**Background**

Builders of small gantries, dispensers and test rigs need a short, ready-made axis that they can bolt down and drive with their own motor. We want to sell them an open ball screw linear slide module, without motor, driver, switches or cover. Planned volume is 1,200 a year.

**Goals**

- Usable stroke of 100 mm.
- Payload of 30 kg lying flat, 15 kg upright.
- Peak thrust of 518 N at the load face, both ways, in short pushes.
- Speed of 200 mm/s unloaded.
- Return to a position within 0.1 mm.
- Service life of 5,000 h.
- The drive can be regreased and its play taken up without dismantling.

**Constraints**

- At most 250 mm long, 105 mm wide and 85 mm high, without motor.
- At most 2.1 kg without motor.
- It takes a NEMA 23 stepper: 57 mm flange, 38.1 mm pilot, 5 mm holes on a 47.14 mm square, 6.35 mm shaft 21 mm long, 1.8 N m holding torque. For upright use the builder supplies a motor with a brake.
- It is fixed from below, at points along its length that the builder chooses. Limit switches can be added along the side. Neither may need drilling.
- A flat load plate longer than the carriage must pass over the end away from the motor.
- Dry, clean indoor use at 5 to 40 °C.
- Works cost of at most 150 euros, bought parts included.

## Design

**What the loads ask for**

The hardest case is 518 N at the load face. It loads the screw along its axis, and also tips the carriage, because the face stands above the screw. The 30 kg payload is only about 300 N spread over the guides. Upright, 15 kg pulls 147 N along the screw. A ball screw runs backward under that, hence the brake.

**Choosing the lead from the motor**

With the motor driving the screw directly, torque is thrust × lead / (2π × efficiency). At 90 % efficiency:

- 20 mm lead: 518 × 0.020 / (2π × 0.9) = 1.83 N m, more than the motor can even hold.
- 5 mm lead: 0.46 N m, but 200 mm/s needs 2,400 rpm, where a stepper has lost much of its torque.
- 10 mm lead: 0.92 N m and 1,200 rpm.

I take a 16 mm screw of 10 mm lead. One full step of a 1.8° motor moves the carriage 0.05 mm. A rolled C7 screw with a preloaded nut serves the cost aim better than a ground one.

**Guides that keep it low and short**

Two 12 mm miniature rails lie 60 mm apart with two short blocks each. Full-size 15 mm guides, at least 24 mm high, lose on height. Sinking a 28 mm nut and its housing between their 34 mm wide blocks would spread the rails beyond an 80 mm base, and a wider base adds mass and cost. So the screw stays above them. With a 20 mm base, the screw 14.5 mm above the blocks and half a motor flange on top, they give 20 + 24 + 14.5 + 28.5 = 87 mm, over the limit. The miniature block is 13 mm high and gives 76 mm.

One block on each rail would allow a 50 mm carriage and a 220 mm slide. Such a pair should bear about 27 N m of pitch at rest, but steady running should stay under about 3 N m. Upright, 3 N m / 147 N puts the load's centre within 20 mm of the screw, or 5 mm above the load face, and most loads sit higher. So each rail gets a second block, 35 mm from the first. Blocks are up to 34.7 mm long, which makes the carriage 70 mm long and the slide 240 mm. That just fits, but it adds two bought blocks to the cost.

In 5,000 h at 200 mm/s the carriage runs 3,600 km. A block rated at 2.84 kN for 50 km can then carry 2,840 / (3,600 / 50)^(1/3) / 1.5 = 455 N, where 1.5 allows for shocks. The four bear 2 × 455 N × 35 mm = 32 N m of pitch in steady running. Peak thrust gives 518 N × 15.5 mm = 8 N m.

Left at full height across its width, the longer carriage would bring the slide to about 2.16 kg, over the limit. So its sides are only 16 mm high outside a load face 72 mm wide, and the block screws are 8 mm long and sit deep in it. That saves about 90 g.

**A base with slots and reference ribs**

Fixing anywhere without drilling calls for T-slots. A solid aluminium base of 80 × 20 × 220 mm weighs 0.95 kg, and an extruded one about 0.38 kg. The extra 0.57 kg would break the mass limit. A catalogue profile has slots, but no edge to align the rails and no solid metal for dowels. At 1,200 a year the bases take about 0.46 t of 6063-T6, enough for our own die.

The die adds a rib inside each rail, 3 mm wide and 1.8 mm high once milled. Rail seats, rib flanks and the support's dowel holes are milled in one set-up. The blocks pass 0.7 mm above the ribs.

**Fitting the nut under the load face**

The load face is 63 mm above the underside and the tail plate ends at 62 mm, so a long load plate clears it by 1 mm. The screw axis is at 47.5 mm. A common 48 × 40 mm nut flange would reach 67.5 mm. I use a compact flange trimmed to 28 mm high, which stays inside the carriage.

The flange sits in a notch in the carriage's tail end, with its screw heads 0.5 mm behind the end face. With two blocks on each rail, the notch leaves room for only three screws in each block at the tail end. Peak thrust pulls such a block with about 8 N m / (2 × 35 mm) = 114 N, and the tallest upright load with up to 455 N more. Three screws are enough, as each, tightened to 1 N m, clamps with about 1 N m / (0.2 × 3 mm) = 1.7 kN. The nut can move 0.25 mm each way until its four M4 screws are tightened, so the screw centres it and the carriage bore need not be exact. A grease nipple on the flange faces the tail and is reached with nothing removed.

**Two bearings instead of three**

The usual layout is a fixed pair at one end and a floating bearing at the other. I use one 8 × 22 × 7 mm angular contact bearing at each end, each taking the thrust toward its own end. That saves a bearing and shortens the drive end.

A threaded adjuster in the tail plate sets the preload, about 150 N, from outside. Thrust above roughly 2.8 times that unloads the far bearing, so at 518 N the loaded one carries just the thrust: P = 0.76 × 518 = 394 N. With C = 3.35 kN, life is (3,350/394)³ × 10⁶ / 72,000 = 8,500 h at full speed.

The price is heat. Aluminium grows more than the steel screw. I estimate a preload of up to 550 N at 5 °C and end play of up to 0.025 mm at 40 °C.

**Joining a motor we do not supply**

A flexible coupling forgives misalignment but costs more and winds up under load. I choose a rigid one-piece clamp coupling in 7075-T6 and let the motor find the screw. The pilot bore is 38.6 mm, so the motor can move 0.25 mm each way. The builder clamps the shaft first and tightens the motor's M4 screws last.

The motor plate reaches 76 mm, level with the flange. The shaft passes the 10 mm plate and enters the coupling by 10 mm.

**Making the aluminium pieces**

End plates, bearing support and carriage are milled from 6061-T6 and anodised. At this volume casting tools would save little, since every functional face would still be machined. Dowels place plates and support: one in a round hole, the other in a slot that only stops rotation. The coupling is turned from bar and then slit. The adjuster is turned from free-cutting steel.

Both end plates stop 0.2 mm above the underside, so the slide always rests on its base.

**Assembly and service**

1. Slide the slot nuts into the base and press in the dowels.
2. Screw each rail down against its rib, then fit the support.
3. Run the blocks on and screw the carriage to them.
4. Pass the screw, with nut and bearings, in from the tail. Leave the flange screws slack.
5. Fit the tail plate and set the adjuster with the base bolted flat.
6. At mid-stroke, tighten the flange screws through four holes in the tail plate.
7. Fit coupling and motor plate.

The slide carries no cables. Switches clamp in the side slots, and a flag fits the threads in the carriage's side, so no cable has to move.

**Check against the brief**

- Stroke: met. There are 110 mm of travel between hard faces, 5 mm spare at each end, and all four blocks stay on their rails.
- Size: met, at 240 × 92 × 76 mm of the 250 × 105 × 85 mm allowed.
- Mass: not shown yet. The estimate is 2.07 kg of 2.1 kg, to be weighed, as only about 30 g are spare. If the slide is over, the end plates need pockets.
- 30 kg lying: met for a centred load at steady speed, with 300 N / 4 = 75 N on each block of the 455 N it can carry. Starting and stopping a tall load also tips the carriage, so its acceleration has to be limited, to about 27 N m / (30 kg × the height of its centre above the screw), where 27 N m is 2 × (455 − 75) N × 35 mm.
- 15 kg upright: met for holding, as 147 N × 0.010 m / (2π) = 0.23 N m, which the motor holds with its 1.8 N m and the brake must hold without power. Met in continuous running for a load whose centre lies up to about 200 mm above the load face, as 32 N m / 147 N allows 217 mm from the screw. A higher load will shorten guide life.
- Thrust: met in short pushes at low speed, with 0.92 N m needed of 1.8 N m held. Motor torque falls with speed.
- Speed: 200 mm/s at 1,200 rpm, to be tested with the builder's motor and driver.
- Return within 0.1 mm: to be tested. Warm end play uses up to 0.025 mm.
- 5,000 h: to be tested. The bearings reach 8,500 h at normal preload and less in the cold. At 5 °C, preload and an upright load put up to about 625 N on one: (3,350 / (0.76 × 625))³ × 10⁶ / 72,000 = 4,900 h. That misses in constant cold, so a slide kept that cold must have its adjuster set again at that temperature, or the bearings need a higher rating. The nut needs a rating of at least 518 N × 360^(1/3) = 3.7 kN, to be confirmed with its maker. The guides depend on the load's height.
- Regreasing: met for the nut, through its nipple; the screw's bearings are sealed.
- Taking up play: met at the bearings, with the adjuster. Missed at the nut, which has to be replaced when it wears. Will the buyer accept that? If not, the slide needs a nut whose preload can be reset in place, which is longer and dearer. Whether one fits must still be checked: a 70 mm carriage has about 65 mm for it, after 4.5 mm for the screw heads and their gap. Its mass must be checked too: every 10 mm of added nut weighs about 31 g, and only about 30 g are spare.
- Motor fit, free fixing and switches: met. The 38.1 mm pilot has a 38.6 mm bore, the 5 mm holes meet M4 threads on the same square, and the shaft a 6.35 mm bore. Four slots below and one in each side need no drilling.
- Overhanging load plate: met for a flat, stiff plate, with only 1 mm of clearance over the tail plate.
- 5 to 40 °C: to be tested, for preload and end play.
- Cost: not costed, and open until quotes for 1,200 a year are added up against the 150 euros. The rolled screw, two bearings, extruded base and rigid coupling serve it; having four blocks instead of two works against it.

Known weak spots: the stops have no buffers, and a full-speed run into one may load a bearing with about 3.4 kN, against some 4.4 kN that it bears at rest. Trial runs into both stops must prove this, or buffers go into the 5 mm spare. Only 0.8 mm of metal covers the support's bearing, so the seat's roundness must be measured there. Screw and rails are open to dirt.

The model that follows still has a nut that can't be adjusted. It can't be released until either the buyer has accepted that nut or an adjustable one has taken its place.

design.py (build123d, millimetres) builds the pieces and their assembly, and ends with product, the parts list, where each made piece names the folder of its shop programs. Its other words: bodies: what moves as one, the first standing still; joins: how the copies of a body hold; joints: a tree, each at 0 in the pose drawn; stops: copies that meet at the end of a range; couples: gears, screws, belts and cables; order: each copy with the way it comes from, and how far; show: about six seconds of the product at work; stands: false if it is held, hung or bolted down; mounted: what a wall, door or bench holds; carries: the load of its use; yearly: how many are made in a year; spec: the ratings, loads, sizes and flows of such a product; tools: tool points with their payload; unit: two parts of one bought reducer or screw; tolerances: datums, sizes and fits that matter, by piece. Part 1 of 2:

FILE: design.py
"""Ball screw linear slide: a 16 x 10 screw and two 12 mm rails on a 20 x 80 profile, sold without its motor."""
import functools
import math

from build123d import *


# Layout: x runs from the outer face of the tail plate toward the motor
AXIS_Z = 47.5
PLATE_T = 10
BASE_L, BASE_H = 220, 20
CELL = 20  # pitch of the base's slots
BASE_W = 4 * CELL
SUPPORT_X = 190
CARRIAGE_X = 109.2
RAIL_X = 10.5
COUPLING_X = 204
MOTOR_PLATE_X = PLATE_T + BASE_L
LEAD_IN = 0.4  # chamfer of seats and shaft ends
SLIP = 0.02  # off the drive journal, which slides into the coupling, and off the ball nut's body

# Screws and dowels; threads are drawn at their major diameter
M1_6, M3, M4, M5, M6 = 1.6, 3, 4, 5, 6
PITCH = {M1_6: 0.35, M3: 0.5, M4: 0.7, M5: 0.8, M6: 1}
M3_CLEAR, M3_SEAT = 3.4, 6
BUTTON_SEAT, M4_CLEAR = 6.5, 4.5
M5_CLEAR, M5_SEAT = 5.8, 9.5  # coarse clearance, for the extruded core holes and slots
RAIL_SCREW_L, CLAMP_SCREW_L, FLANGE_SCREW_L, CARRIAGE_SCREW_L, FRAME_SCREW_L = 8, 10, 16, 8, 16
DOWEL_D, DOWEL_L = 4, 10
DOWEL_PRESS, DOWEL_PRESS_DEPTH = 3.98, 5.5  # tight in the base, where a flat floor stops it
DOWEL_SLIP, DOWEL_SLOT_L, DOWEL_DEPTH = 4.02, 5, 6.5  # free in plates and support
DOWEL_Y, DOWEL_Z = CELL, 16.8

# Base: a profile from the maker's own die (0.46 t a year for this length alone), with the slots of the 20 series
CELL_YS = [CELL * (k - 1.5) for k in range(4)]
BASE_R = 1
SLOT_MOUTH, SLOT_FLOOR = 6.2, 4.6
SLOT_STEP_W, SLOT_STEP_H = 7.2, 0.5
SLOT_ROOM, SLOT_DEPTH, WALL, DIE_R = 11, 6.4, 1.8, 0.4
SCORE_R, SCORE_OFFSETS = 0.2, (5.5, 7.2)
CORE_D, CORE_THREAD = 4.2, 14
NODE_H = 6.5  # solid metal for the dowels
RIB_W, RIB_H = 3, 1.8  # a reference shoulder inside each rail, which the blocks pass over
SLOT_NUT_L, SLOT_NUT_W, SLOT_NUT_H, SLOT_NUT_NECK, SLOT_NUT_RISE = 15, 10.2, 3.6, 5.8, 1
SLOT_NUT_END, SLOT_BALL_X, SLOT_BALL_D = 5, 6.5, 3  # from the thread

# End plates
TAIL_PLATE_H, MOTOR_PLATE_H, PLATE_R = 62, 76, 3
PLATE_LIFT = 0.2  # the slide is bolted down on its base and never on a plate's edge
PLATE_SEAT_DEPTH = 5.5
ACCESS_D = 5  # a straight key reaches the ball nut's screws through the tail plate
MOTOR_PILOT, MOTOR_SQUARE = 38.1, 47.14  # NEMA 23
MOTOR_FLOAT = 0.25  # each way: the rigid coupling is clamped first and centres the motor, then its four M4 are tightened
MOTOR_BORE = MOTOR_PILOT + 2 * MOTOR_FLOAT

# Bearing support; heights are above its sole
FOOT_L, FOOT_R = 23, 2
FOOT_NEAR_H, FOOT_FAR_H = 19, 20  # the far shoulder stands 1 higher
BOSS_L, BOSS_R = 12, 6
BOSS_H = 39.3
BOSS_W, RELIEF_D = 36, 42.5
SUPPORT_AXIS = AXIS_Z - BASE_H
FOOT_SCREW_XS, FOOT_SEAT_Z = (6, 17), 10.5
SUPPORT_DOWEL_X = SUPPORT_X + FOOT_L / 2

# Screw bearings: one 708A at each end, face to face, each taking the thrust toward its own end. C is 3.35 kN: 8500 h at peak thrust and top speed.
# The adjuster in the tail plate preloads both to 150 N; the frame's give keeps that under 550 N, and end play under 0.025, from 5 to 40 C.
BEARING_D, BEARING_W, BEARING_BALL_D, BEARING_BALLS = 22, 7, 4, 8
INNER_RING_D, THICK_SIDE_BORE, THIN_SIDE_BORE = 12.2, 17.8, 18.8
SEAL_SUNK, SEAL_T, SEAL_GAP = 0.3, 0.5, 0.1
COLLAR_D, COLLAR_L = 12, 0.3  # the screw's shoulders bear on the inner rings only
LIP_D, LIP_RELIEF = 18, 0.5  # support and adjuster bear on the outer rings only
SEAT_LEAD_IN, BEARING_PRESS = 0.3, 0.009  # H7 in the housings, k5 on the screw
ADJUSTER_D, ADJUSTER_PITCH, ADJUSTER_SOCKET, ADJUSTER_TRAVEL = 24, 0.75, 10.1, 0.5  # M24 x 0.75, for a 10 mm key
ADJUSTER_T = PLATE_T - BEARING_W
ADJUSTER_RUN_OUT = 1.5 * ADJUSTER_PITCH  # the thread's shallow last turns lie beyond the adjuster's travel, so its torque goes into the bearing
ADJUSTER_THREAD = ADJUSTER_T + ADJUSTER_TRAVEL + ADJUSTER_RUN_OUT
ADJUSTER_CORE_DEPTH = ADJUSTER_THREAD + ADJUSTER_RUN_OUT
SUPPORT_POCKET = COLLAR_L + BEARING_W

# Ball screw 1610, right hand
SCREW_D, LEAD = 16, 10
TRACK_R, BALL_CIRCLE = 1.55, 16.2
BALL_D = 3
GROOVE_X = 7.5  # the groove passes under the axis here
JOURNAL_D, DRIVE_END = 8, 215
TAIL_END = ADJUSTER_T + LIP_RELIEF
NUT_D, NUT_L, NUT_BORE = 28, 45, 16.6
FLANGE_D, FLANGE_T, FLANGE_PCD, FLANGE_ANGLE = 48, 8, 36, 35  # a compact flange, trimmed to the body's width: the usual 48 x 40 would stand above the load face
NIPPLE_Y, PORT_DEPTH, OIL_WAY_D, OIL_WAY_DEPTH, PLUG_L = 17.5, 6.5, 2, 5.5, 3  # the flange's M6 grease port
NIPPLE_AF, NIPPLE_HEAD, NIPPLE_L = 7, 3, 4.5
CIRCUITS, CIRCUIT_STEP = (-1, 0, 1), LEAD * 4 / 3
RETURN_ANGLE, RETURN_LIFT, POCKET_W, POCKET_START, POCKET_D = 100, 1.6, 6, 3, 25
WIPER_D, WIPER_BORE, WIPER_T = 22, 16.2, 2.5
WIPER_SCREW_L, WIPER_SCREW_TIP = 4, 9.7

# Carriage; heights are above its underside
CARRIAGE_L, CARRIAGE_H, CARRIAGE_R, CARRIAGE_Z = 70, 33, 3, 30
CARRIAGE_W = 92
CARRIAGE_AXIS = AXIS_Z - CARRIAGE_Z
NOTCH_W, NOTCH_DEPTH = FLANGE_D + 2, 12.5  # takes the nut's flange and its screw heads
NUT_FLOAT, FLANGE_THREAD = 0.3, 8.5  # the nut is free across its axis until its flange is tightened, so the screw centres it
NUT_SEAT_D = NUT_D + 2 * NUT_FLOAT
SIDE_Z, SIDE_PITCH, SIDE_MOUTH = 10, 35, 6
SIDE_THREAD, SIDE_MOUTH_DEPTH = 8, 2
LOAD_PITCH, LOAD_THREAD = (36, 60), 10
CHANNEL_PLAY, BLOCK_SCREW_BITE = 0.3, 3
BLOCK_XS = (CARRIAGE_L / 4, -CARRIAGE_L / 4)  # two on each rail, with room for the longest ones sold; the one nearer the motor runs on first
LOAD_FACE_W, SHOULDER_Z = 72, 16  # the sides are lower than the load face, to save mass
FLANGE_X = CARRIAGE_X - CARRIAGE_L / 2 + NOTCH_DEPTH - FLANGE_T
NUT_X = FLANGE_X + NUT_L / 2
NUT_PHASE = (NUT_X + LEAD / 2 - GROOVE_X) % LEAD * 360 / LEAD  # where the middle ball return lies

# Guides MGN12; heights are above the rail's sole
RAIL_L, RAIL_H, RAIL_R = 179, 8, 0.9
RACE_Z, RACE_W, RACE_DEPTH = 5.5, 3, 1
RAIL_W, RAIL_YS = 12, (CELL_YS[0], CELL_YS[-1])
RAIL_HOLES, RAIL_PITCH, RAIL_HOLE_D, RAIL_SEAT_DEPTH = 7, 25, 3.5, 4.5
RAIL_HOLE_XS = [RAIL_L / 2 + RAIL_PITCH * (k - (RAIL_HOLES - 1) / 2) for k in range(RAIL_HOLES)]
BLOCK_L, BLOCK_Z, BLOCK_CHAMFER = 34, 2.5, 1
BLOCK_W, GUIDE_H, BLOCK_PITCH, BLOCK_THREAD = 27, 13, (15, 20), 3.5
BLOCK_GAP, LIP_GAP, CAP_T, END_SEAL_T, CAP_RIM, OIL_HOLE_D, OIL_HOLE_Z = 0.25, 0.04, 5, 1, 1, 1.2, 10.2
CAP_SCREW_HEAD, CAP_SCREW_L, CAP_SCREW_Y = 3, 8, 7
GUIDE_BALL_D, GUIDE_ROW_Y, GUIDE_TURN_R, GUIDE_TRACK_D = 2.5, 6.3, 2, 2.6
GUIDE_TRACK_L = BLOCK_L - 2 * (CAP_T + END_SEAL_T)
CHANNEL_DEPTH = BASE_H + GUIDE_H - CARRIAGE_Z
CARRIAGE_SEAT_Z = CHANNEL_DEPTH + CARRIAGE_SCREW_L - BLOCK_SCREW_BITE

# Coupling
COUPLING_D, COUPLING_L, SLIT_W = 20, 25, 1
CLAMP_PITCH, CLAMP_Y = 13, 6
CLAMP_SEAT_Z, CLAMP_CLEAR = 4, 3.3
MOTOR_SHAFT_D = 6.35  # NEMA 23
JOURNAL_SEAT = DRIVE_END - COUPLING_X
CLAMP_ZS = [(COUPLING_L + way * CLAMP_PITCH) / 2 for way in (-1, 1)]

TRAVEL = (PLATE_T + CARRIAGE_L / 2 - CARRIAGE_X, SUPPORT_X - CARRIAGE_L / 2 - CARRIAGE_X)
STROKE = 100

UP = (Align.CENTER, Align.CENTER, Align.MIN)
DOWN = (Align.CENTER, Align.CENTER, Align.MAX)


def grid(pitch, centre=(0, 0)):
    """The four corners of a hole pattern."""
    return [(centre[0] + a * pitch[0] / 2, centre[1] + b * pitch[1] / 2) for a, b in ((-1, -1), (1, -1), (1, 1), (-1, 1))]


def mirrored(half):
    """A closed outline from its right half."""
    return [*half, *((-u, v) for u, v in reversed(half))]


def bore(d, depth, lead_in=LEAD_IN):
    """A flat-bottomed bore with a lead-in, down from each current place."""
    Cylinder(d / 2, depth, align=DOWN, mode=Mode.SUBTRACT)
    Cone(d / 2 - lead_in, d / 2 + lead_in, 2 * lead_in, align=DOWN, mode=Mode.SUBTRACT)


def tapped(d, depth):
    """A blind thread, drilled three pitches deeper."""
    Hole(d / 2, depth)
    Hole((d - PITCH[d]) / 2, depth + 3 * PITCH[d])


# The notch for the nut's flange takes one screw from each block at the tail end
BLOCK_HOLES = [(x, y) for rail_y in RAIL_YS for block_x in BLOCK_XS for x, y in grid(BLOCK_PITCH, (block_x, rail_y))
               if x > NOTCH_DEPTH - CARRIAGE_L / 2 or abs(y) > NOTCH_W / 2]
MOTOR_HOLES = grid((MOTOR_SQUARE, MOTOR_SQUARE), (0, AXIS_Z))
FLANGE_HOLES = grid([FLANGE_PCD * f(math.radians(FLANGE_ANGLE)) for f in (math.cos, math.sin)])  # across and up, from the screw's axis
RIB_YS = [y - math.copysign((RAIL_W + RIB_W) / 2, y) for y in RAIL_YS]
FOOT_HOLES = [(x, y) for y in RAIL_YS for x in FOOT_SCREW_XS]
# The near channel's inner wall is the reference edge that the first rail's blocks bear on
CHANNELS = [
    (RAIL_YS[0] - BLOCK_W / 2 - CHANNEL_PLAY, RAIL_YS[0] + BLOCK_W / 2),
    (RAIL_YS[1] - BLOCK_W / 2 - CHANNEL_PLAY, RAIL_YS[1] + BLOCK_W / 2 + CHANNEL_PLAY),
]


# ---------------------------------------------------------------- made pieces

def t_slot(stepped):
    """A T-slot that opens upward, about the middle of its cell."""
    face, floor = CELL / 2, CELL / 2 - SLOT_DEPTH
    knee = floor + (SLOT_ROOM - SLOT_FLOOR) / 2
    half = [(SLOT_FLOOR / 2, floor), (SLOT_ROOM / 2, knee), (SLOT_ROOM / 2, face - WALL), (SLOT_MOUTH / 2, face - WALL), (SLOT_MOUTH / 2, face + 1)]
    with BuildSketch(mode=Mode.PRIVATE) as slot:
        Polygon(*mirrored(half), align=None)
        fillet(slot.vertices().filter_by_position(Axis.Y, 0, face), DIE_R)
        if stepped:
            with Locations((0, face)):
                RectangleRounded(SLOT_STEP_W, 2 * SLOT_STEP_H, SCORE_R)
    return slot.sketch


def hollow(node):
    """The room between two cells; with a node, its top is left solid."""
    face = CELL / 2
    waist, neck = SLOT_DEPTH, face - SLOT_ROOM / 2 - WALL
    knee = SLOT_FLOOR / 2 + waist - neck
    lower = [(neck, WALL - face), (neck, -knee), (waist, -SLOT_FLOOR / 2)]
    upper = [(u, -v) for u, v in reversed(lower)]
    if node:
        upper[1:] = [(waist + SLOT_FLOOR / 2 - face + NODE_H, face - NODE_H)]
    with BuildSketch(mode=Mode.PRIVATE) as room:
        Polygon(*mirrored(lower + upper), align=None)
        fillet(room.vertices(), DIE_R)
    return room.sketch


def base_section(rib_w=RIB_W):
    """The extruded section: across is y, up is z."""
    mid = BASE_H / 2
    plain, stepped, open_room, node_room = t_slot(False), t_slot(True), hollow(False), hollow(True)
    with BuildSketch() as section:
        with Locations((0, mid)):
            RectangleRounded(BASE_W, BASE_H, BASE_R)
            add(open_room, mode=Mode.SUBTRACT)
        with Locations((-DOWEL_Y, mid), (DOWEL_Y, mid)):
            add(node_room, mode=Mode.SUBTRACT)
        with Locations([(y, BASE_H + RIB_H / 2) for y in RIB_YS]):
            Rectangle(rib_w, RIB_H)
        with Locations([(y, mid) for y in CELL_YS]):
            Circle(CORE_D / 2, mode=Mode.SUBTRACT)
            add(plain, mode=Mode.SUBTRACT)
            add(stepped, rotation=180, mode=Mode.SUBTRACT)
        for side, y in zip((-1, 1), RAIL_YS):
            with Locations((y, mid)):
                add(stepped, rotation=-90 * side, mode=Mode.SUBTRACT)
            with Locations([(side * BASE_W / 2, mid + way * offset) for offset in SCORE_OFFSETS for way in (-1, 1)]):
                Circle(SCORE_R, mode=Mode.SUBTRACT)
    return section.sketch


def make_base():
    section = base_section()
    with BuildPart() as base:
        extrude(Plane.YZ * section, BASE_L)
        # The ribs end with the rails; their flanks are cut with the rail seats and the support's dowel holes
        with Locations([(RAIL_X - PLATE_T + x, 0, BASE_H) for x in (-BASE_L / 2, RAIL_L + BASE_L / 2)]):
            Box(BASE_L, BASE_W, RIB_H, align=UP, mode=Mode.SUBTRACT)
        for end in (Plane.YZ.offset(BASE_L), Plane((0, 0, 0), (0, -1, 0), (-1, 0, 0))):
            with Locations(end):
                with Locations([(y, BASE_H / 2) for y in CELL_YS]):
                    Hole(M5 / 2, CORE_THREAD)
                with Locations((-DOWEL_Y, DOWEL_Z), (DOWEL_Y, DOWEL_Z)):
                    Hole(DOWEL_PRESS / 2, DOWEL_PRESS_DEPTH)
        with Locations([(SUPPORT_DOWEL_X - PLATE_T, y, BASE_H) for y in (-DOWEL_Y, DOWEL_Y)]):
            Hole(DOWEL_PRESS / 2, DOWEL_PRESS_DEPTH)
    return base.part


def plate_outline(height):
    with BuildSketch() as outline:
        with Locations((0, PLATE_LIFT)):
            Rectangle(BASE_W, height - PLATE_LIFT, align=(Align.CENTER, Align.MIN))
        fillet(outline.vertices().group_by(Axis.Y)[-1], PLATE_R)
    return outline.sketch


def dowel_slot():
    """The second dowel sits in a slot, and only keeps its piece from turning."""
    with BuildSketch(mode=Mode.PRIVATE) as slot:
        SlotOverall(DOWEL_SLOT_L, DOWEL_SLIP)
    return slot.sketch


def end_plate(height):
    """An end plate lying on its outer face: x across, y up, the inner face at z = PLATE_T."""
    outline, slot, inner = plate_outline(height), dowel_slot(), Plane.XY.offset(PLATE_T)
    with BuildPart() as plate:
        extrude(outline, PLATE_T)
        with Locations([Location((x, BASE_H / 2, 0), (180, 0, 0)) for x in CELL_YS]):
            CounterBoreHole(M5_CLEAR / 2, M5_SEAT / 2, PLATE_SEAT_DEPTH)
        with Locations((-DOWEL_Y, DOWEL_Z, PLATE_T)):
            Hole(DOWEL_SLIP / 2, DOWEL_DEPTH)
        extrude(inner * Pos(DOWEL_Y, DOWEL_Z) * slot, -DOWEL_DEPTH, mode=Mode.SUBTRACT)
    return plate.part


def make_tail_plate():
    blank = end_plate(TAIL_PLATE_H)
    with BuildPart() as plate:
        add(blank)
        # H7 seat of the tail bearing, and behind it the adjuster's thread
        with Locations((0, AXIS_Z, PLATE_T)):
            bore(BEARING_D, PLATE_T, SEAT_LEAD_IN)
        with Locations((0, AXIS_Z, 0)):
            Cylinder((ADJUSTER_D - ADJUSTER_PITCH) / 2, ADJUSTER_CORE_DEPTH, align=UP, mode=Mode.SUBTRACT)
            Cylinder(ADJUSTER_D / 2, ADJUSTER_THREAD, align=UP, mode=Mode.SUBTRACT)
            with Locations(FLANGE_HOLES):
                Hole(ACCESS_D / 2)
    return plate.part


def make_motor_plate():
    blank = end_plate(MOTOR_PLATE_H)
    with BuildPart() as plate:
        add(blank)
        # NEMA 23 face: pilot 38.1 and four M4 on a 47.14 square, which have play in the motor's 5 mm holes
        with Locations((0, AXIS_Z, PLATE_T), Location((0, AXIS_Z, 0), (180, 0, 0))):
            bore(MOTOR_BORE, PLATE_T)
        with Locations(MOTOR_HOLES):
            Hole(M4 / 2)
    return plate.part


def support_outline():
    """Foot and boss: across is y, up is z."""
    foot, boss = BASE_W / 2, BOSS_W / 2
    with BuildSketch() as outline:
        Polygon((-foot, 0), (foot, 0), (foot, FOOT_FAR_H), (boss, FOOT_FAR_H), (boss, BOSS_H),
                (-boss, BOSS_H), (-boss, FOOT_NEAR_H), (-foot, FOOT_NEAR_H), align=None)
        fillet([v for v in outline.vertices() if abs(v.X) < foot - 1], BOSS_R)
        fillet([v for v in outline.vertices() if abs(v.X) > foot - 1 and v.Y > 1], FOOT_R)
    return outline.sketch


def make_bearing_support():
    outline, slot = support_outline(), dowel_slot()
    sole = Plane((FOOT_L / 2, 0, 0), (0, 1, 0), (0, 0, -1))
    with BuildPart() as support:
        extrude(Plane.YZ * outline, FOOT_L)
        # One round relief steps the boss down and clears the coupling
        with BuildSketch(Plane((BOSS_L, 0, SUPPORT_AXIS), (0, 1, 0), (1, 0, 0))):
            Circle(RELIEF_D / 2)
        extrude(amount=FOOT_L - BOSS_L, mode=Mode.SUBTRACT)
        # H7 bearing seat, open toward the carriage; the lip behind it takes the thrust
        with Locations(Plane((0, 0, SUPPORT_AXIS), z_dir=(-1, 0, 0))):
            bore(BEARING_D, SUPPORT_POCKET, SEAT_LEAD_IN)
            Hole(LIP_D / 2)
        for x, y in FOOT_HOLES:
            top = FOOT_FAR_H if y > 0 else FOOT_NEAR_H
            with Locations((x, y, top)):
                CounterBoreHole(M5_CLEAR / 2, M5_SEAT / 2, top - FOOT_SEAT_Z)
        with Locations(sole * Pos(-DOWEL_Y, 0)):
            Hole(DOWEL_SLIP / 2, DOWEL_DEPTH)
        extrude(sole * Pos(DOWEL_Y, 0) * slot, -DOWEL_DEPTH, mode=Mode.SUBTRACT)
    return support.part


def make_bearing_adjuster():
    """A threaded plug, turned with a hexagon key; the rim of its top face bears on the tail bearing's outer ring."""
    with BuildPart() as adjuster:
        Cylinder(ADJUSTER_D / 2, ADJUSTER_T, align=UP)
        chamfer(adjuster.edges().filter_by(GeomType.CIRCLE), LEAD_IN)
        with Locations((0, 0, ADJUSTER_T)):
            Cylinder(LIP_D / 2, LIP_RELIEF, align=DOWN, mode=Mode.SUBTRACT)
        with BuildSketch():
            RegularPolygon(ADJUSTER_SOCKET / 2, 6, major_radius=False)
        extrude(amount=ADJUSTER_T, mode=Mode.SUBTRACT)
    return adjuster.part


def carriage_outline():
    with BuildSketch() as outline:
        RectangleRounded(CARRIAGE_L, CARRIAGE_W, CARRIAGE_R)
    return outline.sketch


def make_carriage():
    outline = carriage_outline()
    with BuildPart() as carriage:
        extrude(outline, CARRIAGE_H)
        # Channels for the guide blocks
        with BuildSketch(Plane.YZ):
            for y0, y1 in CHANNELS:
                half = (y1 - y0) / 2
                with Locations(((y0 + y1) / 2, 0)):
                    Polygon(*mirrored([(half + LEAD_IN, 0), (half, LEAD_IN), (half, CHANNEL_DEPTH)]), align=None)
        extrude(amount=CARRIAGE_L / 2, both=True, mode=Mode.SUBTRACT)
        # Low shoulders outside the load face
        with Locations([(0, side * (LOAD_FACE_W + CARRIAGE_W) / 2, SHOULDER_Z) for side in (-1, 1)]):
            Box(CARRIAGE_L, CARRIAGE_W, CARRIAGE_H, align=UP, mode=Mode.SUBTRACT)
        # The ball nut goes in from the tail end, and its flange is screwed to the floor of a notch
        with Locations(Plane((NOTCH_DEPTH - CARRIAGE_L / 2, 0, CARRIAGE_AXIS), (0, 1, 0), (-1, 0, 0))):
            Box(NOTCH_W, 2 * CARRIAGE_H, NOTCH_DEPTH, align=UP, mode=Mode.SUBTRACT)
            bore(NUT_SEAT_D, CARRIAGE_L - NOTCH_DEPTH)
            with Locations(FLANGE_HOLES):
                tapped(M4, FLANGE_THREAD)
        # Block screws and the load's four M5
        with Locations([(x, y, CARRIAGE_H) for x, y in BLOCK_HOLES]):
            CounterBoreHole(M3_CLEAR / 2, BUTTON_SEAT / 2, CARRIAGE_H - CARRIAGE_SEAT_Z)
        with Locations([(x, y, CARRIAGE_H) for x, y in grid(LOAD_PITCH)]):
            tapped(M5, LOAD_THREAD)
        # Each side: an M5, drilled through to the nut's room, between two M4, for a bracket or a switch flag
        for side in (-1, 1):
            with Locations(Plane((0, side * CARRIAGE_W / 2, SIDE_Z), (1, 0, 0), (0, side, 0))):
                CounterBoreHole(M5 / 2, SIDE_MOUTH / 2, SIDE_MOUTH_DEPTH, SIDE_MOUTH_DEPTH + LOAD_THREAD)
                Hole((M5 - PITCH[M5]) / 2, CARRIAGE_W / 2)
                with GridLocations(SIDE_PITCH, 0, 2, 1):
                    tapped(M4, SIDE_THREAD)
    return carriage.part


def make_coupling():
    """About z; both clamp screws come from -x and cross the long slit, which lies toward +y."""
    with BuildPart() as coupling:
        Cylinder(COUPLING_D / 2, COUPLING_L, align=UP)
        # H7 for the screw's journal and the shaft of a NEMA 23 motor; the step stops on the journal's end, clear of the support
        with Locations(Location((0, 0, 0), (180, 0, 0))):
            bore(JOURNAL_D, JOURNAL_SEAT)
        with Locations((0, 0, COUPLING_L)):
            bore(MOTOR_SHAFT_D, COUPLING_L)
        Box(SLIT_W, COUPLING_D, COUPLING_L, align=(Align.CENTER, Align.MIN, Align.MIN), mode=Mode.SUBTRACT)
        with Locations((0, 0, COUPLING_L / 2)):
            Box(COUPLING_D, 2 * COUPLING_D, SLIT_W, align=(Align.MAX, Align.CENTER, Align.CENTER), mode=Mode.SUBTRACT)
        with Locations([Plane((-COUPLING_D / 2, CLAMP_Y, z), z_dir=(-1, 0, 0)) for z in CLAMP_ZS]):
            CounterBoreHole(CLAMP_CLEAR / 2, M3_SEAT / 2, COUPLING_D / 2 - CLAMP_SEAT_Z, COUPLING_D / 2)
            Hole(M3 / 2)
    return coupling.part


# ---------------------------------------------------------------- bought: ball screw and nut

def ring(outside, inside, length):
    with BuildPart() as piece:
        Cylinder(outside / 2, length, align=UP)
        Hole(inside / 2)
    return piece.part


@functools.cache
def groove_turn():
    """One lead of the ball track, from +x at z = 0."""
    with BuildPart() as turn:
        with BuildLine() as path:
            Helix(LEAD, LEAD, BALL_CIRCLE / 2)
        with BuildSketch(Plane(path.line @ 0, z_dir=path.line % 0)):
            Circle(TRACK_R)
        sweep(is_frenet=True)
    return turn.part


def make_ball_screw():
    """Rolled stock with machined ends; z is measured from the tail plate's outer face."""
    steps = [
        (JOURNAL_D + BEARING_PRESS, TAIL_END, PLATE_T),
        (COLLAR_D, PLATE_T, PLATE_T + COLLAR_L),
        (SCREW_D, PLATE_T + COLLAR_L, SUPPORT_X),
        (COLLAR_D, SUPPORT_X, SUPPORT_X + COLLAR_L),
        (JOURNAL_D + BEARING_PRESS, SUPPORT_X + COLLAR_L, SUPPORT_X + SUPPORT_POCKET),
        (JOURNAL_D - SLIP, SUPPORT_X + SUPPORT_POCKET, DRIVE_END),
    ]
    turn = groove_turn()
    with BuildPart() as screw:
        with BuildSketch(Plane.XZ) as half:
            Polygon((0, TAIL_END), *((d / 2, z) for d, z0, z1 in steps for z in (z0, z1)), (0, DRIVE_END), align=None)
            chamfer([half.vertices().sort_by_distance((JOURNAL_D / 2, z))[0] for z in (TAIL_END, DRIVE_END)], LEAD_IN)
        revolve(axis=Axis.Z)
        for k in range(math.ceil((SUPPORT_X + TRACK_R - GROOVE_X) / LEAD)):
            with Locations((0, 0, GROOVE_X + k * LEAD)):
                add(turn, mode=Mode.SUBTRACT)
    return screw.part


def ball_path(angle):
    """A ball's centre in its circuit: it follows the thread, and about angle 0 is lifted over the crest and one lead back."""
    t = min(max(angle / RETURN_ANGLE + 0.5, 0), 1)
    r = BALL_CIRCLE / 2 + RETURN_LIFT * (1 - (2 * t - 1) ** 4)
    z = LEAD * (angle / 360 + 0.5 - t * t * (3 - 2 * t))
    return Vector(r * math.cos(math.radians(angle)), r * math.sin(math.radians(angle)), z)


CIRCUIT_PLACES = [Pos(0, 0, k * CIRCUIT_STEP) * Rot(0, 0, NUT_PHASE + k * 120) for k in CIRCUITS]
WIPER_PLACES = [Rot(0, 0, 180) * Rot(turn, 0, 0) * Pos(0, 0, NUT_L / 2 - WIPER_T) for turn in (0, 180)]
NIPPLE_PLACE = Pos(0, NIPPLE_Y, -NUT_L / 2) * Rot(180, 0, 0)
PLUG_PLACE = Plane((0, FLANGE_D / 2, OIL_WAY_DEPTH - NUT_L / 2), z_dir=(0, 1, 0)).location


def return_pocket():
    """The slanted pocket inside the nut's wall that takes a deflector."""
    end = ball_path(RETURN_ANGLE / 2)
    with BuildPart() as pocket:
        with BuildSketch(Plane.YZ.offset(POCKET_START)):
            SlotCenterPoint((0, 0), (end.Y, end.Z), POCKET_W)
        extrude(amount=NUT_D / 2)
        Cylinder(POCKET_D / 2, NUT_L, rotation=(0, 0, 180), mode=Mode.INTERSECT)
    return pocket.part


def make_ball_nut():
    """About z, flange down; x points to the base."""
    turn, pocket = groove_turn(), return_pocket()
    with BuildPart() as nut:
        Cylinder((NUT_D - SLIP) / 2, NUT_L)
        chamfer(nut.edges().sort_by(Axis.Z)[-1], LEAD_IN)
        with BuildSketch(Plane.XY.offset(-NUT_L / 2)):
            Circle(FLANGE_D / 2)
            Rectangle(NUT_D, FLANGE_D + 2, mode=Mode.INTERSECT)
            with Locations([(x, y) for y, x in FLANGE_HOLES]):
                Circle(M4_CLEAR / 2, mode=Mode.SUBTRACT)
        extrude(amount=FLANGE_T)
        Hole(NUT_BORE / 2)
        for k in range(-3, 3):
            with Locations(Rot(0, 0, NUT_PHASE) * Pos(0, 0, (k + 0.5) * LEAD)):
                add(turn, mode=Mode.SUBTRACT)
        with Locations(WIPER_PLACES):
            Cylinder(WIPER_D / 2, WIPER_T, align=UP, mode=Mode.SUBTRACT)
            with Locations(Plane((WIPER_BORE / 2, 0, WIPER_T / 2), z_dir=(1, 0, 0))):
                Cylinder(M1_6 / 2, NUT_D / 2, align=UP, mode=Mode.SUBTRACT)
        with Locations(CIRCUIT_PLACES):
            add(pocket, mode=Mode.SUBTRACT)
        # Grease goes from the port in the flange's face along a cross hole, plugged at the rim, into the bore between the wipers
        with Locations(NIPPLE_PLACE):
            Hole(M6 / 2, PORT_DEPTH)
        with Locations(PLUG_PLACE):
            CounterBoreHole(OIL_WAY_D / 2, M3 / 2, PLUG_L, FLANGE_D / 2)
    return nut.part


def make_oil_way_plug():
    with BuildPart() as plug:
        Cylinder(M3 / 2, PLUG_L, align=DOWN)
        with BuildSketch():
            RegularPolygon(M3 / 4, 6, major_radius=False)
        extrude(amount=-0.4 * M3, mode=Mode.SUBTRACT)
    return plug.part


def make_grease_nipple():
    # Funnel type after DIN 3405; its ball and spring are left out
    with BuildPart() as nipple:
        with BuildSketch():
            RegularPolygon(NIPPLE_AF / 2, 6, major_radius=False)
        extrude(amount=NIPPLE_HEAD)
        Cylinder(M6 / 2, NIPPLE_L, align=DOWN)
        with Locations((0, 0, NIPPLE_HEAD)):
            CounterSinkHole(OIL_WAY_D / 2, M6 / 2, NIPPLE_HEAD + NIPPLE_L, 120)
    return nipple.part


def make_ball_deflector():
    pocket = return_pocket()
    with BuildPart() as deflector:
        add(pocket)
        Cylinder(NUT_BORE / 2, NUT_L, rotation=(0, 0, 180), mode=Mode.SUBTRACT)
        with BuildLine() as path:
            Spline([ball_path(angle) for angle in range(-90, 91, 15)])
        with BuildSketch(Plane(path.line @ 0, z_dir=path.line % 0)):
            Circle(TRACK_R + SEAL_GAP)
        sweep(mode=Mode.SUBTRACT)
    return deflector.part


def balls_along(path, d):
    """As many balls as a closed path holds, evenly spaced."""
    count = int(path.length / (d * 1.08))
    with BuildPart() as balls:
        with Locations([path @ (k / count) for k in range(count)]):
            Sphere(d / 2)
    return balls.part


def make_nut_balls():
    return balls_along(Wire.make_polygon([ball_path(angle) for angle in range(-180, 180, 2)]), BALL_D)


def make_nut_wiper():
    blank, screw = ring(WIPER_D, WIPER_BORE, WIPER_T), make_wiper_screw()
    with BuildPart() as wiper:
        add(blank)
        add(screw, mode=Mode.SUBTRACT)
    return wiper.part


def make_wiper_screw():
    with BuildPart() as screw:
        with Locations(Plane((WIPER_SCREW_TIP, 0, WIPER_T / 2), z_dir=(1, 0, 0))):
            Cylinder(M1_6 / 2, WIPER_SCREW_L, align=UP)
    return screw.part


# ---------------------------------------------------------------- bought: guides

def rail_section(gap=0):
    """The rail with its two ball races, grown by a gap."""
    side, root = RAIL_W / 2, RAIL_W / 2 - RACE_DEPTH
    low, high = RACE_Z - RACE_W / 2, RACE_Z + RACE_W / 2
    half = [(side, 0), (side, low), (root, low + RACE_DEPTH), (root, high - RACE_DEPTH), (side, high), (side, RAIL_H)]
    with BuildSketch() as section:
        Polygon(*mirrored(half), align=None)
        if gap:
            offset(amount=gap, kind=Kind.INTERSECTION)
        else:
            levels = section.vertices().group_by(Axis.Y)
            fillet(levels[0] + levels[-1], RAIL_R)
    return section.sketch


def make_guide_rail():
    section = rail_section()
    with BuildPart() as rail:
        extrude(Plane.YZ * section, RAIL_L)
        with Locations([(x, 0, RAIL_H) for x in RAIL_HOLE_XS]):
            CounterBoreHole(RAIL_HOLE_D / 2, M3_SEAT / 2, RAIL_SEAT_DEPTH)
    return rail.part


ROW_PLACES = [Pos(0, side * (GUIDE_ROW_Y + GUIDE_TURN_R), RACE_Z) for side in (-1, 1)]


def cap_outline():
    with BuildSketch() as outline:
        with Locations((0, (BLOCK_Z + GUIDE_H) / 2)):
            Rectangle(BLOCK_W - 2 * CAP_RIM, GUIDE_H - BLOCK_Z - 2 * CAP_RIM)
    return outline.sketch


CAP_SCREW_PLACES = [Pos(BLOCK_L / 2, side * CAP_SCREW_Y, OIL_HOLE_Z) * Rot(0, 90, 0) for side in (-1, 1)]
BLOCK_ENDS = [Rot(0, 0, turn) for turn in (0, 180)]


def make_end_cap_screw():
    with BuildPart() as screw:
        Cylinder(M1_6 / 2, CAP_SCREW_L, align=DOWN)
        Cone(M1_6 / 2, CAP_SCREW_HEAD / 2, (CAP_SCREW_HEAD - M1_6) / 2, align=DOWN)
        for turn in (0, 90):
            Box(M1_6, M1_6 / 4, M1_6 / 2, rotation=(0, 0, turn), mode=Mode.SUBTRACT)
    return screw.part


def make_guide_block():
    """The steel body; its plain sides run the whole length, and shut in the end caps and seals."""
    saddle, cap = rail_section(BLOCK_GAP), cap_outline()
    with BuildPart() as block:
        with BuildSketch(Plane.YZ) as section:
            with Locations((0, BLOCK_Z)):
                Rectangle(BLOCK_W, GUIDE_H - BLOCK_Z, align=(Align.CENTER, Align.MIN))
            chamfer(section.vertices().group_by(Axis.Y)[0], BLOCK_CHAMFER)
            add(saddle, mode=Mode.SUBTRACT)
            # Loaded tracks and return bores
            with Locations([(side * (GUIDE_ROW_Y + k * GUIDE_TURN_R), RACE_Z) for side in (-1, 1) for k in (0, 2)]):
                Circle(GUIDE_TRACK_D / 2, mode=Mode.SUBTRACT)
        extrude(amount=BLOCK_L / 2, both=True)
        for way in (-1, 1):
            extrude(Plane.YZ.offset(way * GUIDE_TRACK_L / 2) * cap, way * (CAP_T + END_SEAL_T), mode=Mode.SUBTRACT)
        with Locations([(x, y, GUIDE_H) for x, y in grid(BLOCK_PITCH)]):
            Hole(M3 / 2, BLOCK_THREAD)
        with Locations(BLOCK_ENDS), Locations(CAP_SCREW_PLACES):
            Hole(M1_6 / 2, CAP_SCREW_L + LEAD_IN)
    return block.part


def end_piece(start, thickness, gap):
    """A plate in the block's end, cut to the rail, with an oil hole and two screw holes."""
    saddle, cap = rail_section(gap), cap_outline()
    with BuildPart() as piece:
        with BuildSketch(Plane.YZ.offset(start)):
            add(cap)
            add(saddle, mode=Mode.SUBTRACT)
            with Locations((0, OIL_HOLE_Z)):
                Circle(OIL_HOLE_D / 2, mode=Mode.SUBTRACT)
        extrude(amount=thickness)
        with Locations(CAP_SCREW_PLACES):
            CounterSinkHole(M1_6 / 2, CAP_SCREW_HEAD / 2, CAP_SCREW_L, 90)
    return piece.part


def make_block_end_cap():
    blank = end_piece(GUIDE_TRACK_L / 2, CAP_T, BLOCK_GAP)
    with BuildPart() as cap:
        add(blank)
        # The balls turn here from the loaded track into the return bore
        with Locations([Pos(GUIDE_TRACK_L / 2, 0, 0) * place for place in ROW_PLACES]):
            Torus(GUIDE_TURN_R, GUIDE_TRACK_D / 2, mode=Mode.SUBTRACT)
    return cap.part


def make_block_end_seal():
    return end_piece(GUIDE_TRACK_L / 2 + CAP_T, END_SEAL_T, LIP_GAP)


def make_block_balls():
    with BuildSketch() as loop:
        SlotCenterToCenter(GUIDE_TRACK_L, 2 * GUIDE_TURN_R)
    return balls_along(loop.wire(), GUIDE_BALL_D)


# ---------------------------------------------------------------- bought: bearings and fasteners

BEARING_BALL_R = (JOURNAL_D + BEARING_D) / 4


def make_bearing_inner():
    """The inner ring with its balls."""
    blank = ring(INNER_RING_D, JOURNAL_D, BEARING_W)
    with BuildPart() as inner:
        add(blank)
        with Locations((0, 0, BEARING_W / 2)), PolarLocations(BEARING_BALL_R, BEARING_BALLS, 15):
            Sphere(BEARING_BALL_D / 2)
    return inner.part


def make_bearing_outer():
    """The outer ring with its raceway and seals; its thick side, which takes the thrust, is on top."""
    blank, seal = ring(BEARING_D, THICK_SIDE_BORE, BEARING_W), ring(THIN_SIDE_BORE, INNER_RING_D + SEAL_GAP, SEAL_T)
    with BuildPart() as outer:
        add(blank)
        chamfer(outer.edges().filter_by(GeomType.CIRCLE).group_by(SortBy.RADIUS)[-1], SEAL_SUNK)
        Cylinder(THIN_SIDE_BORE / 2, BEARING_W / 2, align=UP, mode=Mode.SUBTRACT)
        with Locations((0, 0, BEARING_W / 2)):
            Torus(BEARING_BALL_R, (BEARING_BALL_D + SEAL_GAP) / 2, mode=Mode.SUBTRACT)
        with Locations((0, 0, SEAL_SUNK), (0, 0, BEARING_W - SEAL_SUNK - SEAL_T)):
            add(seal)
    return outer.part


def make_slot_nut(thread):
    """For slot 6 of the 20 series; z = 0 bears under the slot's lips. A sprung ball on the slot's floor keeps it where it is put."""
    flank = (SLOT_NUT_W - SLOT_NUT_NECK) / 2
    half = [(SLOT_NUT_NECK / 2, -SLOT_NUT_H), (SLOT_NUT_W / 2, flank - SLOT_NUT_H), (SLOT_NUT_W / 2, 0), (SLOT_NUT_NECK / 2, 0), (SLOT_NUT_NECK / 2, SLOT_NUT_RISE)]
    with BuildPart() as nut:
        with BuildSketch(Plane.YZ.offset(-SLOT_NUT_END)):
            Polygon(*mirrored(half), align=None)
        extrude(amount=SLOT_NUT_L)
        Hole(thread / 2)
        with Locations((SLOT_BALL_X, 0, WALL - SLOT_DEPTH)):
            Sphere(SLOT_BALL_D / 2, align=UP)
    return nut.part


def make_cap_screw(d, length):
    """ISO 4762."""
    head, key = {M3: (5.5, 2.5), M4: (7, 3), M5: (8.5, 4)}[d]
    with BuildPart() as screw:
        Cylinder(head / 2, d, align=UP)
        Cylinder(d / 2, length, align=DOWN)
        chamfer(screw.edges().sort_by(Axis.Z)[-1], 0.09 * d)
        chamfer(screw.edges().sort_by(Axis.Z)[0], 0.12 * d)
        with BuildSketch(Plane.XY.offset(d)):
            RegularPolygon(key / 2, 6, major_radius=False)
        extrude(amount=-0.55 * d, mode=Mode.SUBTRACT)
    return screw.part


def make_carriage_screw():
    """ISO 7380."""
    head, crown, rim, height, key = 5.7, 2.4, 0.25, 1.65, 2
    with BuildPart() as screw:
        with BuildSketch(Plane.XZ):
            with BuildLine():
                Polyline((crown / 2, height), (0, height), (0, 0), (head / 2, 0), (head / 2, rim))
                RadiusArc((head / 2, rim), (crown / 2, height), -M3)
            make_face()
        revolve(axis=Axis.Z)
        Cylinder(M3 / 2, CARRIAGE_SCREW_L, align=DOWN)
        chamfer(screw.edges().sort_by(Axis.Z)[0], 0.12 * M3)
        with BuildSketch(Plane.XY.offset(height)):
            RegularPolygon(key / 2, 6, major_radius=False)
        extrude(amount=-0.35 * M3, mode=Mode.SUBTRACT)
    return screw.part


def make_dowel():
    """ISO 2338."""
    with BuildPart() as dowel:
        Cylinder(DOWEL_D / 2, DOWEL_L, align=UP)
        chamfer(dowel.edges().filter_by(GeomType.CIRCLE), LEAD_IN)
    return dowel.part


# ---------------------------------------------------------------- assembly

def on_axis(x):
    """Lays a piece's z along the screw's axis."""
    return Location((x, 0, AXIS_Z), (0, 90, 0))


def facing(x, way, z=0):
    """Stands a flat piece across the slide, its z toward +x or -x."""
    return Plane((x, 0, z), (0, way, 0), (way, 0, 0)).location

if __name__ == "__main__":
    rail_screw, clamp_screw = make_cap_screw(M3, RAIL_SCREW_L), make_cap_screw(M3, CLAMP_SCREW_L)
    flange_screw, frame_screw, carriage_screw = make_cap_screw(M4, FLANGE_SCREW_L), make_cap_screw(M5, FRAME_SCREW_L), make_carriage_screw()
    rail_nut, support_nut, dowel = make_slot_nut(M3), make_slot_nut(M5), make_dowel()
    outer_ring, inner_ring = make_bearing_outer(), make_bearing_inner()
    rail, block, cap, seal, block_balls = make_guide_rail(), make_guide_block(), make_block_end_cap(), make_block_end_seal(), make_block_balls()
    end_cap_screw = make_end_cap_screw()
    deflector, nut_balls, wiper, wiper_screw = make_ball_deflector(), make_nut_balls(), make_nut_wiper(), make_wiper_screw()

    plates = [facing(0, 1), facing(MOTOR_PLATE_X + PLATE_T, -1)]
    bearings = [on_axis(SUPPORT_X + COLLAR_L), on_axis(PLATE_T) * Rot(180, 0, 0)]
    blocks = [Pos(CARRIAGE_X + x, y, BASE_H) for y in RAIL_YS for x in BLOCK_XS]
    block_ends = [place * end for place in blocks for end in BLOCK_ENDS]
    rail_holes = [Pos(RAIL_X + x, y, BASE_H) for y in RAIL_YS for x in RAIL_HOLE_XS]
    foot_holes = [Pos(SUPPORT_X + x, y, BASE_H) for x, y in FOOT_HOLES]
    foot_nuts = [Pos(SUPPORT_X + x, y, BASE_H - WALL) * Rot(0, 0, 180 * (x < FOOT_L / 2)) for x, y in FOOT_HOLES]

    assembly = Compound(children=[
        Pos(PLATE_T, 0, 0) * make_base(),  # Base-1
        plates[0] * make_tail_plate(),  # Tail plate-1
        plates[1] * make_motor_plate(),  # Motor plate-1
        *[plate * Pos(y, BASE_H / 2, PLATE_SEAT_DEPTH) * Rot(180, 0, 0) * frame_screw for plate in plates for y in CELL_YS],  # Plate screw
        *[plate * Pos(y, DOWEL_Z, PLATE_T - DOWEL_L / 2) * dowel for plate in plates for y in (-DOWEL_Y, DOWEL_Y)],  # Dowel
        *[Pos(SUPPORT_DOWEL_X, y, BASE_H - DOWEL_L / 2) * dowel for y in (-DOWEL_Y, DOWEL_Y)],  # Dowel
        *[Pos(RAIL_X, y, BASE_H) * rail for y in RAIL_YS],  # Guide rail
        *[hole * Pos(0, 0, RAIL_H - RAIL_SEAT_DEPTH) * rail_screw for hole in rail_holes],  # Rail screw
        *[hole * Pos(0, 0, -WALL) * rail_nut for hole in rail_holes],  # Rail slot nut
        Pos(SUPPORT_X, 0, BASE_H) * make_bearing_support(),  # Bearing support-1
        *[hole * Pos(0, 0, FOOT_SEAT_Z) * frame_screw for hole in foot_holes],  # Support screw
        *[place * support_nut for place in foot_nuts],  # Support slot nut
        *[place * outer_ring for place in bearings],  # Bearing outer ring
        *[place * inner_ring for place in bearings],  # Bearing inner ring
        on_axis(0) * make_bearing_adjuster(),  # Bearing adjuster-1
        on_axis(0) * make_ball_screw(),  # Ball screw-1
        on_axis(COUPLING_X) * make_coupling(),  # Coupling-1
        *[Pos(COUPLING_X + z, CLAMP_Y, AXIS_Z + CLAMP_SEAT_Z) * clamp_screw for z in CLAMP_ZS],  # Clamp screw
        on_axis(NUT_X) * make_ball_nut(),  # Ball nut-1
        *[on_axis(NUT_X) * place * deflector for place in CIRCUIT_PLACES],  # Ball deflector
        *[on_axis(NUT_X) * place * nut_balls for place in CIRCUIT_PLACES],  # Nut ball circuit
        *[on_axis(NUT_X) * place * wiper for place in WIPER_PLACES],  # Nut wiper
        *[on_axis(NUT_X) * place * wiper_screw for place in WIPER_PLACES],  # Wiper screw
        on_axis(NUT_X) * PLUG_PLACE * make_oil_way_plug(),  # Oil way plug-1
        on_axis(NUT_X) * NIPPLE_PLACE * make_grease_nipple(),  # Grease nipple-1
        Pos(CARRIAGE_X, 0, CARRIAGE_Z) * make_carriage(),  # Carriage-1
        *[facing(FLANGE_X, -1, AXIS_Z) * Pos(y, z) * flange_screw for y, z in FLANGE_HOLES],  # Flange screw
        *[Pos(CARRIAGE_X + x, y, CARRIAGE_Z + CARRIAGE_SEAT_Z) * carriage_screw for x, y in BLOCK_HOLES],  # Carriage screw
        *[place * block for place in blocks],  # Guide block
        *[place * cap for place in block_ends],  # Block end cap
        *[place * seal for place in block_ends],  # Block end seal
        *[place * hole * end_cap_screw for place in block_ends for hole in CAP_SCREW_PLACES],  # End cap screw
        *[place * row * block_balls for place in blocks for row in ROW_PLACES],  # Block ball circuit
    ])


def copies(name, first, last):
    return [f"{name}-{k}" for k in range(first, last + 1)]


def guide_block(k):
    """All parts of one bought block."""
    counts = {"Guide block": 1, "Block end cap": 2, "Block end seal": 2, "End cap screw": 4, "Block ball circuit": 2}
    return [part for name, n in counts.items() for part in copies(name, n * (k - 1) + 1, n * k)]


def thread(d, pitch, start, end, male=False):
    return {"male": male, "d": d, "pitch": pitch, "from": list(start), "to": list(end)}


def bearing(k):
    return [f"Bearing outer ring-{k}", f"Bearing inner ring-{k}"]


def seat(at, d):
    return {"at": list(at), "d": d, "size": "H7", "position": 0.04, "ra": 1.6}


def plane(at, place=0.02):
    return {"at": list(at), "place": place}


BLOCK_THREADS = [
    *(thread(M3, PITCH[M3], (x, y, GUIDE_H), (x, y, GUIDE_H - BLOCK_THREAD)) for x, y in grid(BLOCK_PITCH)),
    *(thread(M1_6, PITCH[M1_6], (x, y, OIL_HOLE_Z), (math.copysign(BLOCK_L / 2 - CAP_SCREW_L - LEAD_IN, x), y, OIL_HOLE_Z))
      for x, y in grid((GUIDE_TRACK_L, 2 * CAP_SCREW_Y))),
]
NUT_THREADS = [
    thread(M6, PITCH[M6], NIPPLE_PLACE.position, (NIPPLE_PLACE * Pos(0, 0, -PORT_DEPTH)).position),
    thread(M3, PITCH[M3], PLUG_PLACE.position, (PLUG_PLACE * Pos(0, 0, -PLUG_L)).position),
    *(thread(M1_6, PITCH[M1_6], *((place * Pos(d / 2, 0, WIPER_T / 2)).position for d in (NUT_D, WIPER_D))) for place in WIPER_PLACES),
]
GENERAL = "ISO 2768-mK"
PLATE_DOWELS = [
    seat((-DOWEL_Y, DOWEL_Z, PLATE_T - DOWEL_DEPTH / 2), DOWEL_SLIP),
    *(plane((DOWEL_Y, DOWEL_Z + way * DOWEL_SLIP / 2, PLATE_T - DOWEL_DEPTH / 2)) for way in (-1, 1)),
]
PLATE_DATUMS = [[0, BASE_H, PLATE_T], PLATE_DOWELS[0]["at"], PLATE_DOWELS[1]["at"]]
BALL_SCREW = "ball screw 1610 C7 with preloaded compact flange nut, ends machined to drawing"
GUIDE_BLOCK = "MGN12C linear guide block"
BEARING = "angular contact ball bearing 708A 2RS, 8 x 22 x 7, 30 degrees"
GREY, CYAN, RED = "#5c5c57 anodised aluminium", "#12e6e6 anodised aluminium", "#f8605c paint"
BALL_NUT = ["Ball nut-1", *copies("Ball deflector", 1, 3), *copies("Nut ball circuit", 1, 3), *copies("Nut wiper", 1, 2), *copies("Wiper screw", 1, 2), "Oil way plug-1"]
MM_PER_DEGREE = -LEAD / 360
X, Z = [1, 0, 0], [0, 0, 1]
TAIL = [-1, 0, 0]
TOP = [CARRIAGE_X, 0, CARRIAGE_Z + CARRIAGE_H]
HOME = (TRAVEL[0] + TRAVEL[1] - STROKE) / 2

product = {
    "name": "Ball screw linear slide module",
    "yearly": 1200,
    "pieces": {
        "Base": {"folder": "base", "material": "aluminium 6063-T6", "finish": "aluminium"},
        "Tail plate": {"folder": "tail_plate", "material": "aluminium 6061-T6", "finish": GREY,
                       "threads": [thread(ADJUSTER_D, ADJUSTER_PITCH, (0, AXIS_Z, 0), (0, AXIS_Z, ADJUSTER_THREAD))]},
        "Motor plate": {"folder": "motor_plate", "material": "aluminium 6061-T6", "finish": GREY},
        "Bearing support": {"folder": "bearing_support", "material": "aluminium 6061-T6", "finish": GREY},
        "Carriage": {"folder": "carriage", "material": "aluminium 6061-T6", "finish": GREY},
        "Coupling": {"folder": "coupling", "material": "aluminium 7075-T6", "finish": CYAN},
        "Bearing adjuster": {"folder": "bearing_adjuster", "material": "free-cutting steel 11SMnPb30", "finish": "blackened steel",
                             "threads": [thread(ADJUSTER_D, ADJUSTER_PITCH, (0, 0, 0), (0, 0, ADJUSTER_T), male=True)]},
        "Ball screw": {"bought": BALL_SCREW, "material": "hardened shaft steel", "finish": "chrome"},
        "Ball nut": {"bought": BALL_SCREW, "material": "case-hardening steel 16MnCr5", "finish": "steel", "threads": NUT_THREADS},
        "Nut ball circuit": {"bought": BALL_SCREW, "material": "bearing steel 100Cr6", "finish": "chrome"},
        "Ball deflector": {"bought": BALL_SCREW, "material": "PPS-GF40", "finish": "#e8dcb0 plastic"},
        "Nut wiper": {"bought": BALL_SCREW, "material": "acetal (POM)", "finish": "white plastic"},
        "Wiper screw": {"bought": BALL_SCREW, "material": "bolt steel 23MnB4", "finish": "blackened steel",
                        "threads": [thread(M1_6, PITCH[M1_6], (WIPER_SCREW_TIP + WIPER_SCREW_L, 0, WIPER_T / 2), (WIPER_D / 2, 0, WIPER_T / 2), male=True)]},
        "Oil way plug": {"bought": BALL_SCREW, "material": "bolt steel 23MnB4", "finish": "blackened steel",
                         "threads": [thread(M3, PITCH[M3], (0, 0, 0), (0, 0, -PLUG_L), male=True)]},
        "Grease nipple": {"bought": "funnel grease nipple DIN 3405 A, M6 short", "material": "free-cutting steel 11SMnPb30", "finish": "zinc steel",
                          "threads": [thread(M6, PITCH[M6], (0, 0, 0), (0, 0, -NIPPLE_L), male=True)]},
        "Guide rail": {"bought": f"MGN12 linear guide rail, {RAIL_L} long", "material": "bearing steel 100Cr6", "finish": "chrome"},
        "Guide block": {"bought": GUIDE_BLOCK, "material": "bearing steel 100Cr6", "finish": RED, "threads": BLOCK_THREADS},
        "Block end cap": {"bought": GUIDE_BLOCK, "material": "acetal (POM)", "finish": "black plastic"},
        "Block end seal": {"bought": GUIDE_BLOCK, "material": "rubber NBR", "finish": "#c0322e rubber"},
        "End cap screw": {"bought": GUIDE_BLOCK, "material": "stainless steel 304", "finish": "steel",
                          "threads": [thread(M1_6, PITCH[M1_6], (0, 0, -END_SEAL_T), (0, 0, -CAP_SCREW_L), male=True)]},
        "Block ball circuit": {"bought": GUIDE_BLOCK, "material": "bearing steel 100Cr6", "finish": "chrome"},
        # Each bearing is one sealed unit, whose balls and seals go with one of its two rings
        "Bearing outer ring": {"bought": BEARING, "material": "bearing steel 100Cr6", "finish": "steel"},
        "Bearing inner ring": {"bought": BEARING, "material": "bearing steel 100Cr6", "finish": "steel"},
        "Rail slot nut": {"bought": "T-slot nut M3 with spring ball, slot 6", "material": "mild steel S235", "finish": "zinc steel",
                          "threads": [thread(M3, PITCH[M3], (0, 0, SLOT_NUT_RISE), (0, 0, -SLOT_NUT_H))]},
        "Support slot nut": {"bought": "T-slot nut M5 with spring ball, slot 6", "material": "mild steel S235", "finish": "zinc steel",
                             "threads": [thread(M5, PITCH[M5], (0, 0, SLOT_NUT_RISE), (0, 0, -SLOT_NUT_H))]},
        "Plate screw": {"bought": f"ISO4762 M5x{FRAME_SCREW_L}"},
        "Support screw": {"bought": f"ISO4762 M5x{FRAME_SCREW_L}"},
        "Rail screw": {"bought": f"ISO4762 M3x{RAIL_SCREW_L}"},
        "Flange screw": {"bought": f"ISO4762 M4x{FLANGE_SCREW_L}"},
        "Carriage screw": {"bought": f"ISO7380 M3x{CARRIAGE_SCREW_L}"},
        "Clamp screw": {"bought": f"ISO4762 M3x{CLAMP_SCREW_L}"},
        "Dowel": {"bought": f"ISO2338 {DOWEL_D}x{DOWEL_L}"},
    },
    "bodies": {
        "frame": ["Base-1"],
        "spindle": ["Ball screw-1", *copies("Bearing inner ring", 1, 2), "Coupling-1", *copies("Clamp screw", 1, 2)],
        "carriage": ["Carriage-1", *BALL_NUT, "Grease nipple-1", *copies("Flange screw", 1, 4), *copies("Carriage screw", 1, 14), *guide_block(1), *guide_block(2), *guide_block(3), *guide_block(4)],
    },
    # Every screw and the adjuster go in with medium thread lock. Tightening in N m: M5 5, M4 2.5, clamp screws 1.8, the other M3 1;
    # the adjuster 0.5, and once its lock has cured it takes some 8 to turn it, against 0.01 of bearing drag
    "joins": [
        *([dowel, "Base-1", "press"] for dowel in copies("Dowel", 1, 6)),
        *([inner, "Ball screw-1", "press"] for inner in copies("Bearing inner ring", 1, 2)),
        ["Coupling-1", "Ball screw-1", "clamp"],
    ],
    # The screw does not lock itself: the buyer's motor holds the carriage, and needs a brake if the slide stands upright
    "joints": [
        {"name": "screw", "type": "hinge", "on": "frame", "moves": "spindle", "at": [SUPPORT_X + SUPPORT_POCKET - BEARING_W / 2, 0, AXIS_Z], "axis": X,
         "range": [TRAVEL[1] / MM_PER_DEGREE, TRAVEL[0] / MM_PER_DEGREE]},
        {"name": "travel", "type": "slide", "on": "frame", "moves": "carriage", "at": [CARRIAGE_X, 0, AXIS_Z], "axis": X, "range": list(TRAVEL)},
    ],
    "couples": [{"follows": "travel", "drive": "screw", "ratio": MM_PER_DEGREE, "between": ["Ball nut-1", "Ball screw-1"], "unit": True}],
    # Bare faces, 5 beyond each end of the working stroke
    "stops": [
        {"joint": "travel", "at": TRAVEL[0], "between": ["Carriage-1", "Tail plate-1"]},
        {"joint": "travel", "at": TRAVEL[1], "between": ["Carriage-1", "Bearing support-1"]},
    ],
    # The slide is sold bare: motor, driver, limit switches and their cables belong to the buyer's machine
    # The four blocks bear 32 N m of pitch in steady running over 5000 h at top speed: peak thrust at the load face gives 8
    "tools": [{"on": "Carriage-1", "at": TOP, "payload_kg": 30}],  # lying; 15 upright
    "carries": [{"on": ["Carriage-1"], "newtons": 300}],
    "stands": False,
    "mounted": ["Base-1"],  # bolted down by its lower slots, with the buyer's drop-in nuts
    "order": [
        {"put": ["Base-1"]},
        {"put": copies("Rail slot nut", 1, 14) + copies("Support slot nut", 1, 4), "from": TAIL, "travel": BASE_L},
        {"put": copies("Dowel", 1, 2), "from": TAIL, "travel": 15},
        {"put": copies("Dowel", 3, 4), "from": X, "travel": 15},
        {"put": copies("Dowel", 5, 6), "from": Z, "travel": 15},
        # Each rail is held against its rib while its screws are tightened
        {"put": copies("Guide rail", 1, 2), "from": Z, "travel": 20},
        {"put": copies("Rail screw", 1, 14), "from": Z, "travel": 20},
        {"put": ["Bearing support-1"], "from": Z, "travel": 20},
        {"put": copies("Support screw", 1, 4), "from": Z, "travel": 40},
        {"put": guide_block(1), "from": TAIL, "travel": 150},
        {"put": guide_block(2), "from": TAIL, "travel": 150},
        {"put": guide_block(3), "from": TAIL, "travel": 150},
        {"put": guide_block(4), "from": TAIL, "travel": 150},
        {"put": ["Carriage-1"], "from": Z, "travel": 20},
        {"put": copies("Carriage screw", 1, 14), "from": Z, "travel": 40},
        # Both bearings go on with the thin side of the outer ring toward the thread
        {"group": "drive", "steps": [
            {"put": ["Ball screw-1", *BALL_NUT]},
            {"put": ["Grease nipple-1"], "from": TAIL, "travel": 15},
            {"put": bearing(1), "from": X, "travel": 30},
            {"put": bearing(2), "from": TAIL, "travel": 15},
        ]},
        {"put": ["@drive"], "from": TAIL, "travel": BASE_L},
        # The flange screws are left slack here, and tightened through the tail plate, at mid-stroke, once the adjuster is set
        {"put": copies("Flange screw", 1, 4), "from": TAIL, "travel": 25},
        {"put": ["Tail plate-1"], "from": TAIL, "travel": 20},
        {"put": copies("Plate screw", 1, 4), "from": TAIL, "travel": 30},
        # The adjuster is set with the base bolted down flat, and can be set again from outside at any time
        {"put": ["Bearing adjuster-1"], "from": TAIL, "travel": 10},
        {"put": ["Coupling-1"], "from": X, "travel": 35},
        # The second clamp screw stays slack until the buyer's motor shaft is in
        {"put": copies("Clamp screw", 1, 2), "from": Z, "travel": 25},
        {"put": ["Motor plate-1"], "from": X, "travel": 20},
        {"put": copies("Plate screw", 5, 8), "from": X, "travel": 30},
    ],
    "show": [
        {"move": {"screw": HOME / MM_PER_DEGREE}, "seconds": 1.8},
        {"move": {"screw": (HOME + STROKE) / MM_PER_DEGREE}, "seconds": 3, "steady": True},
        {"move": {"screw": 0}, "seconds": 1.4},
    ],
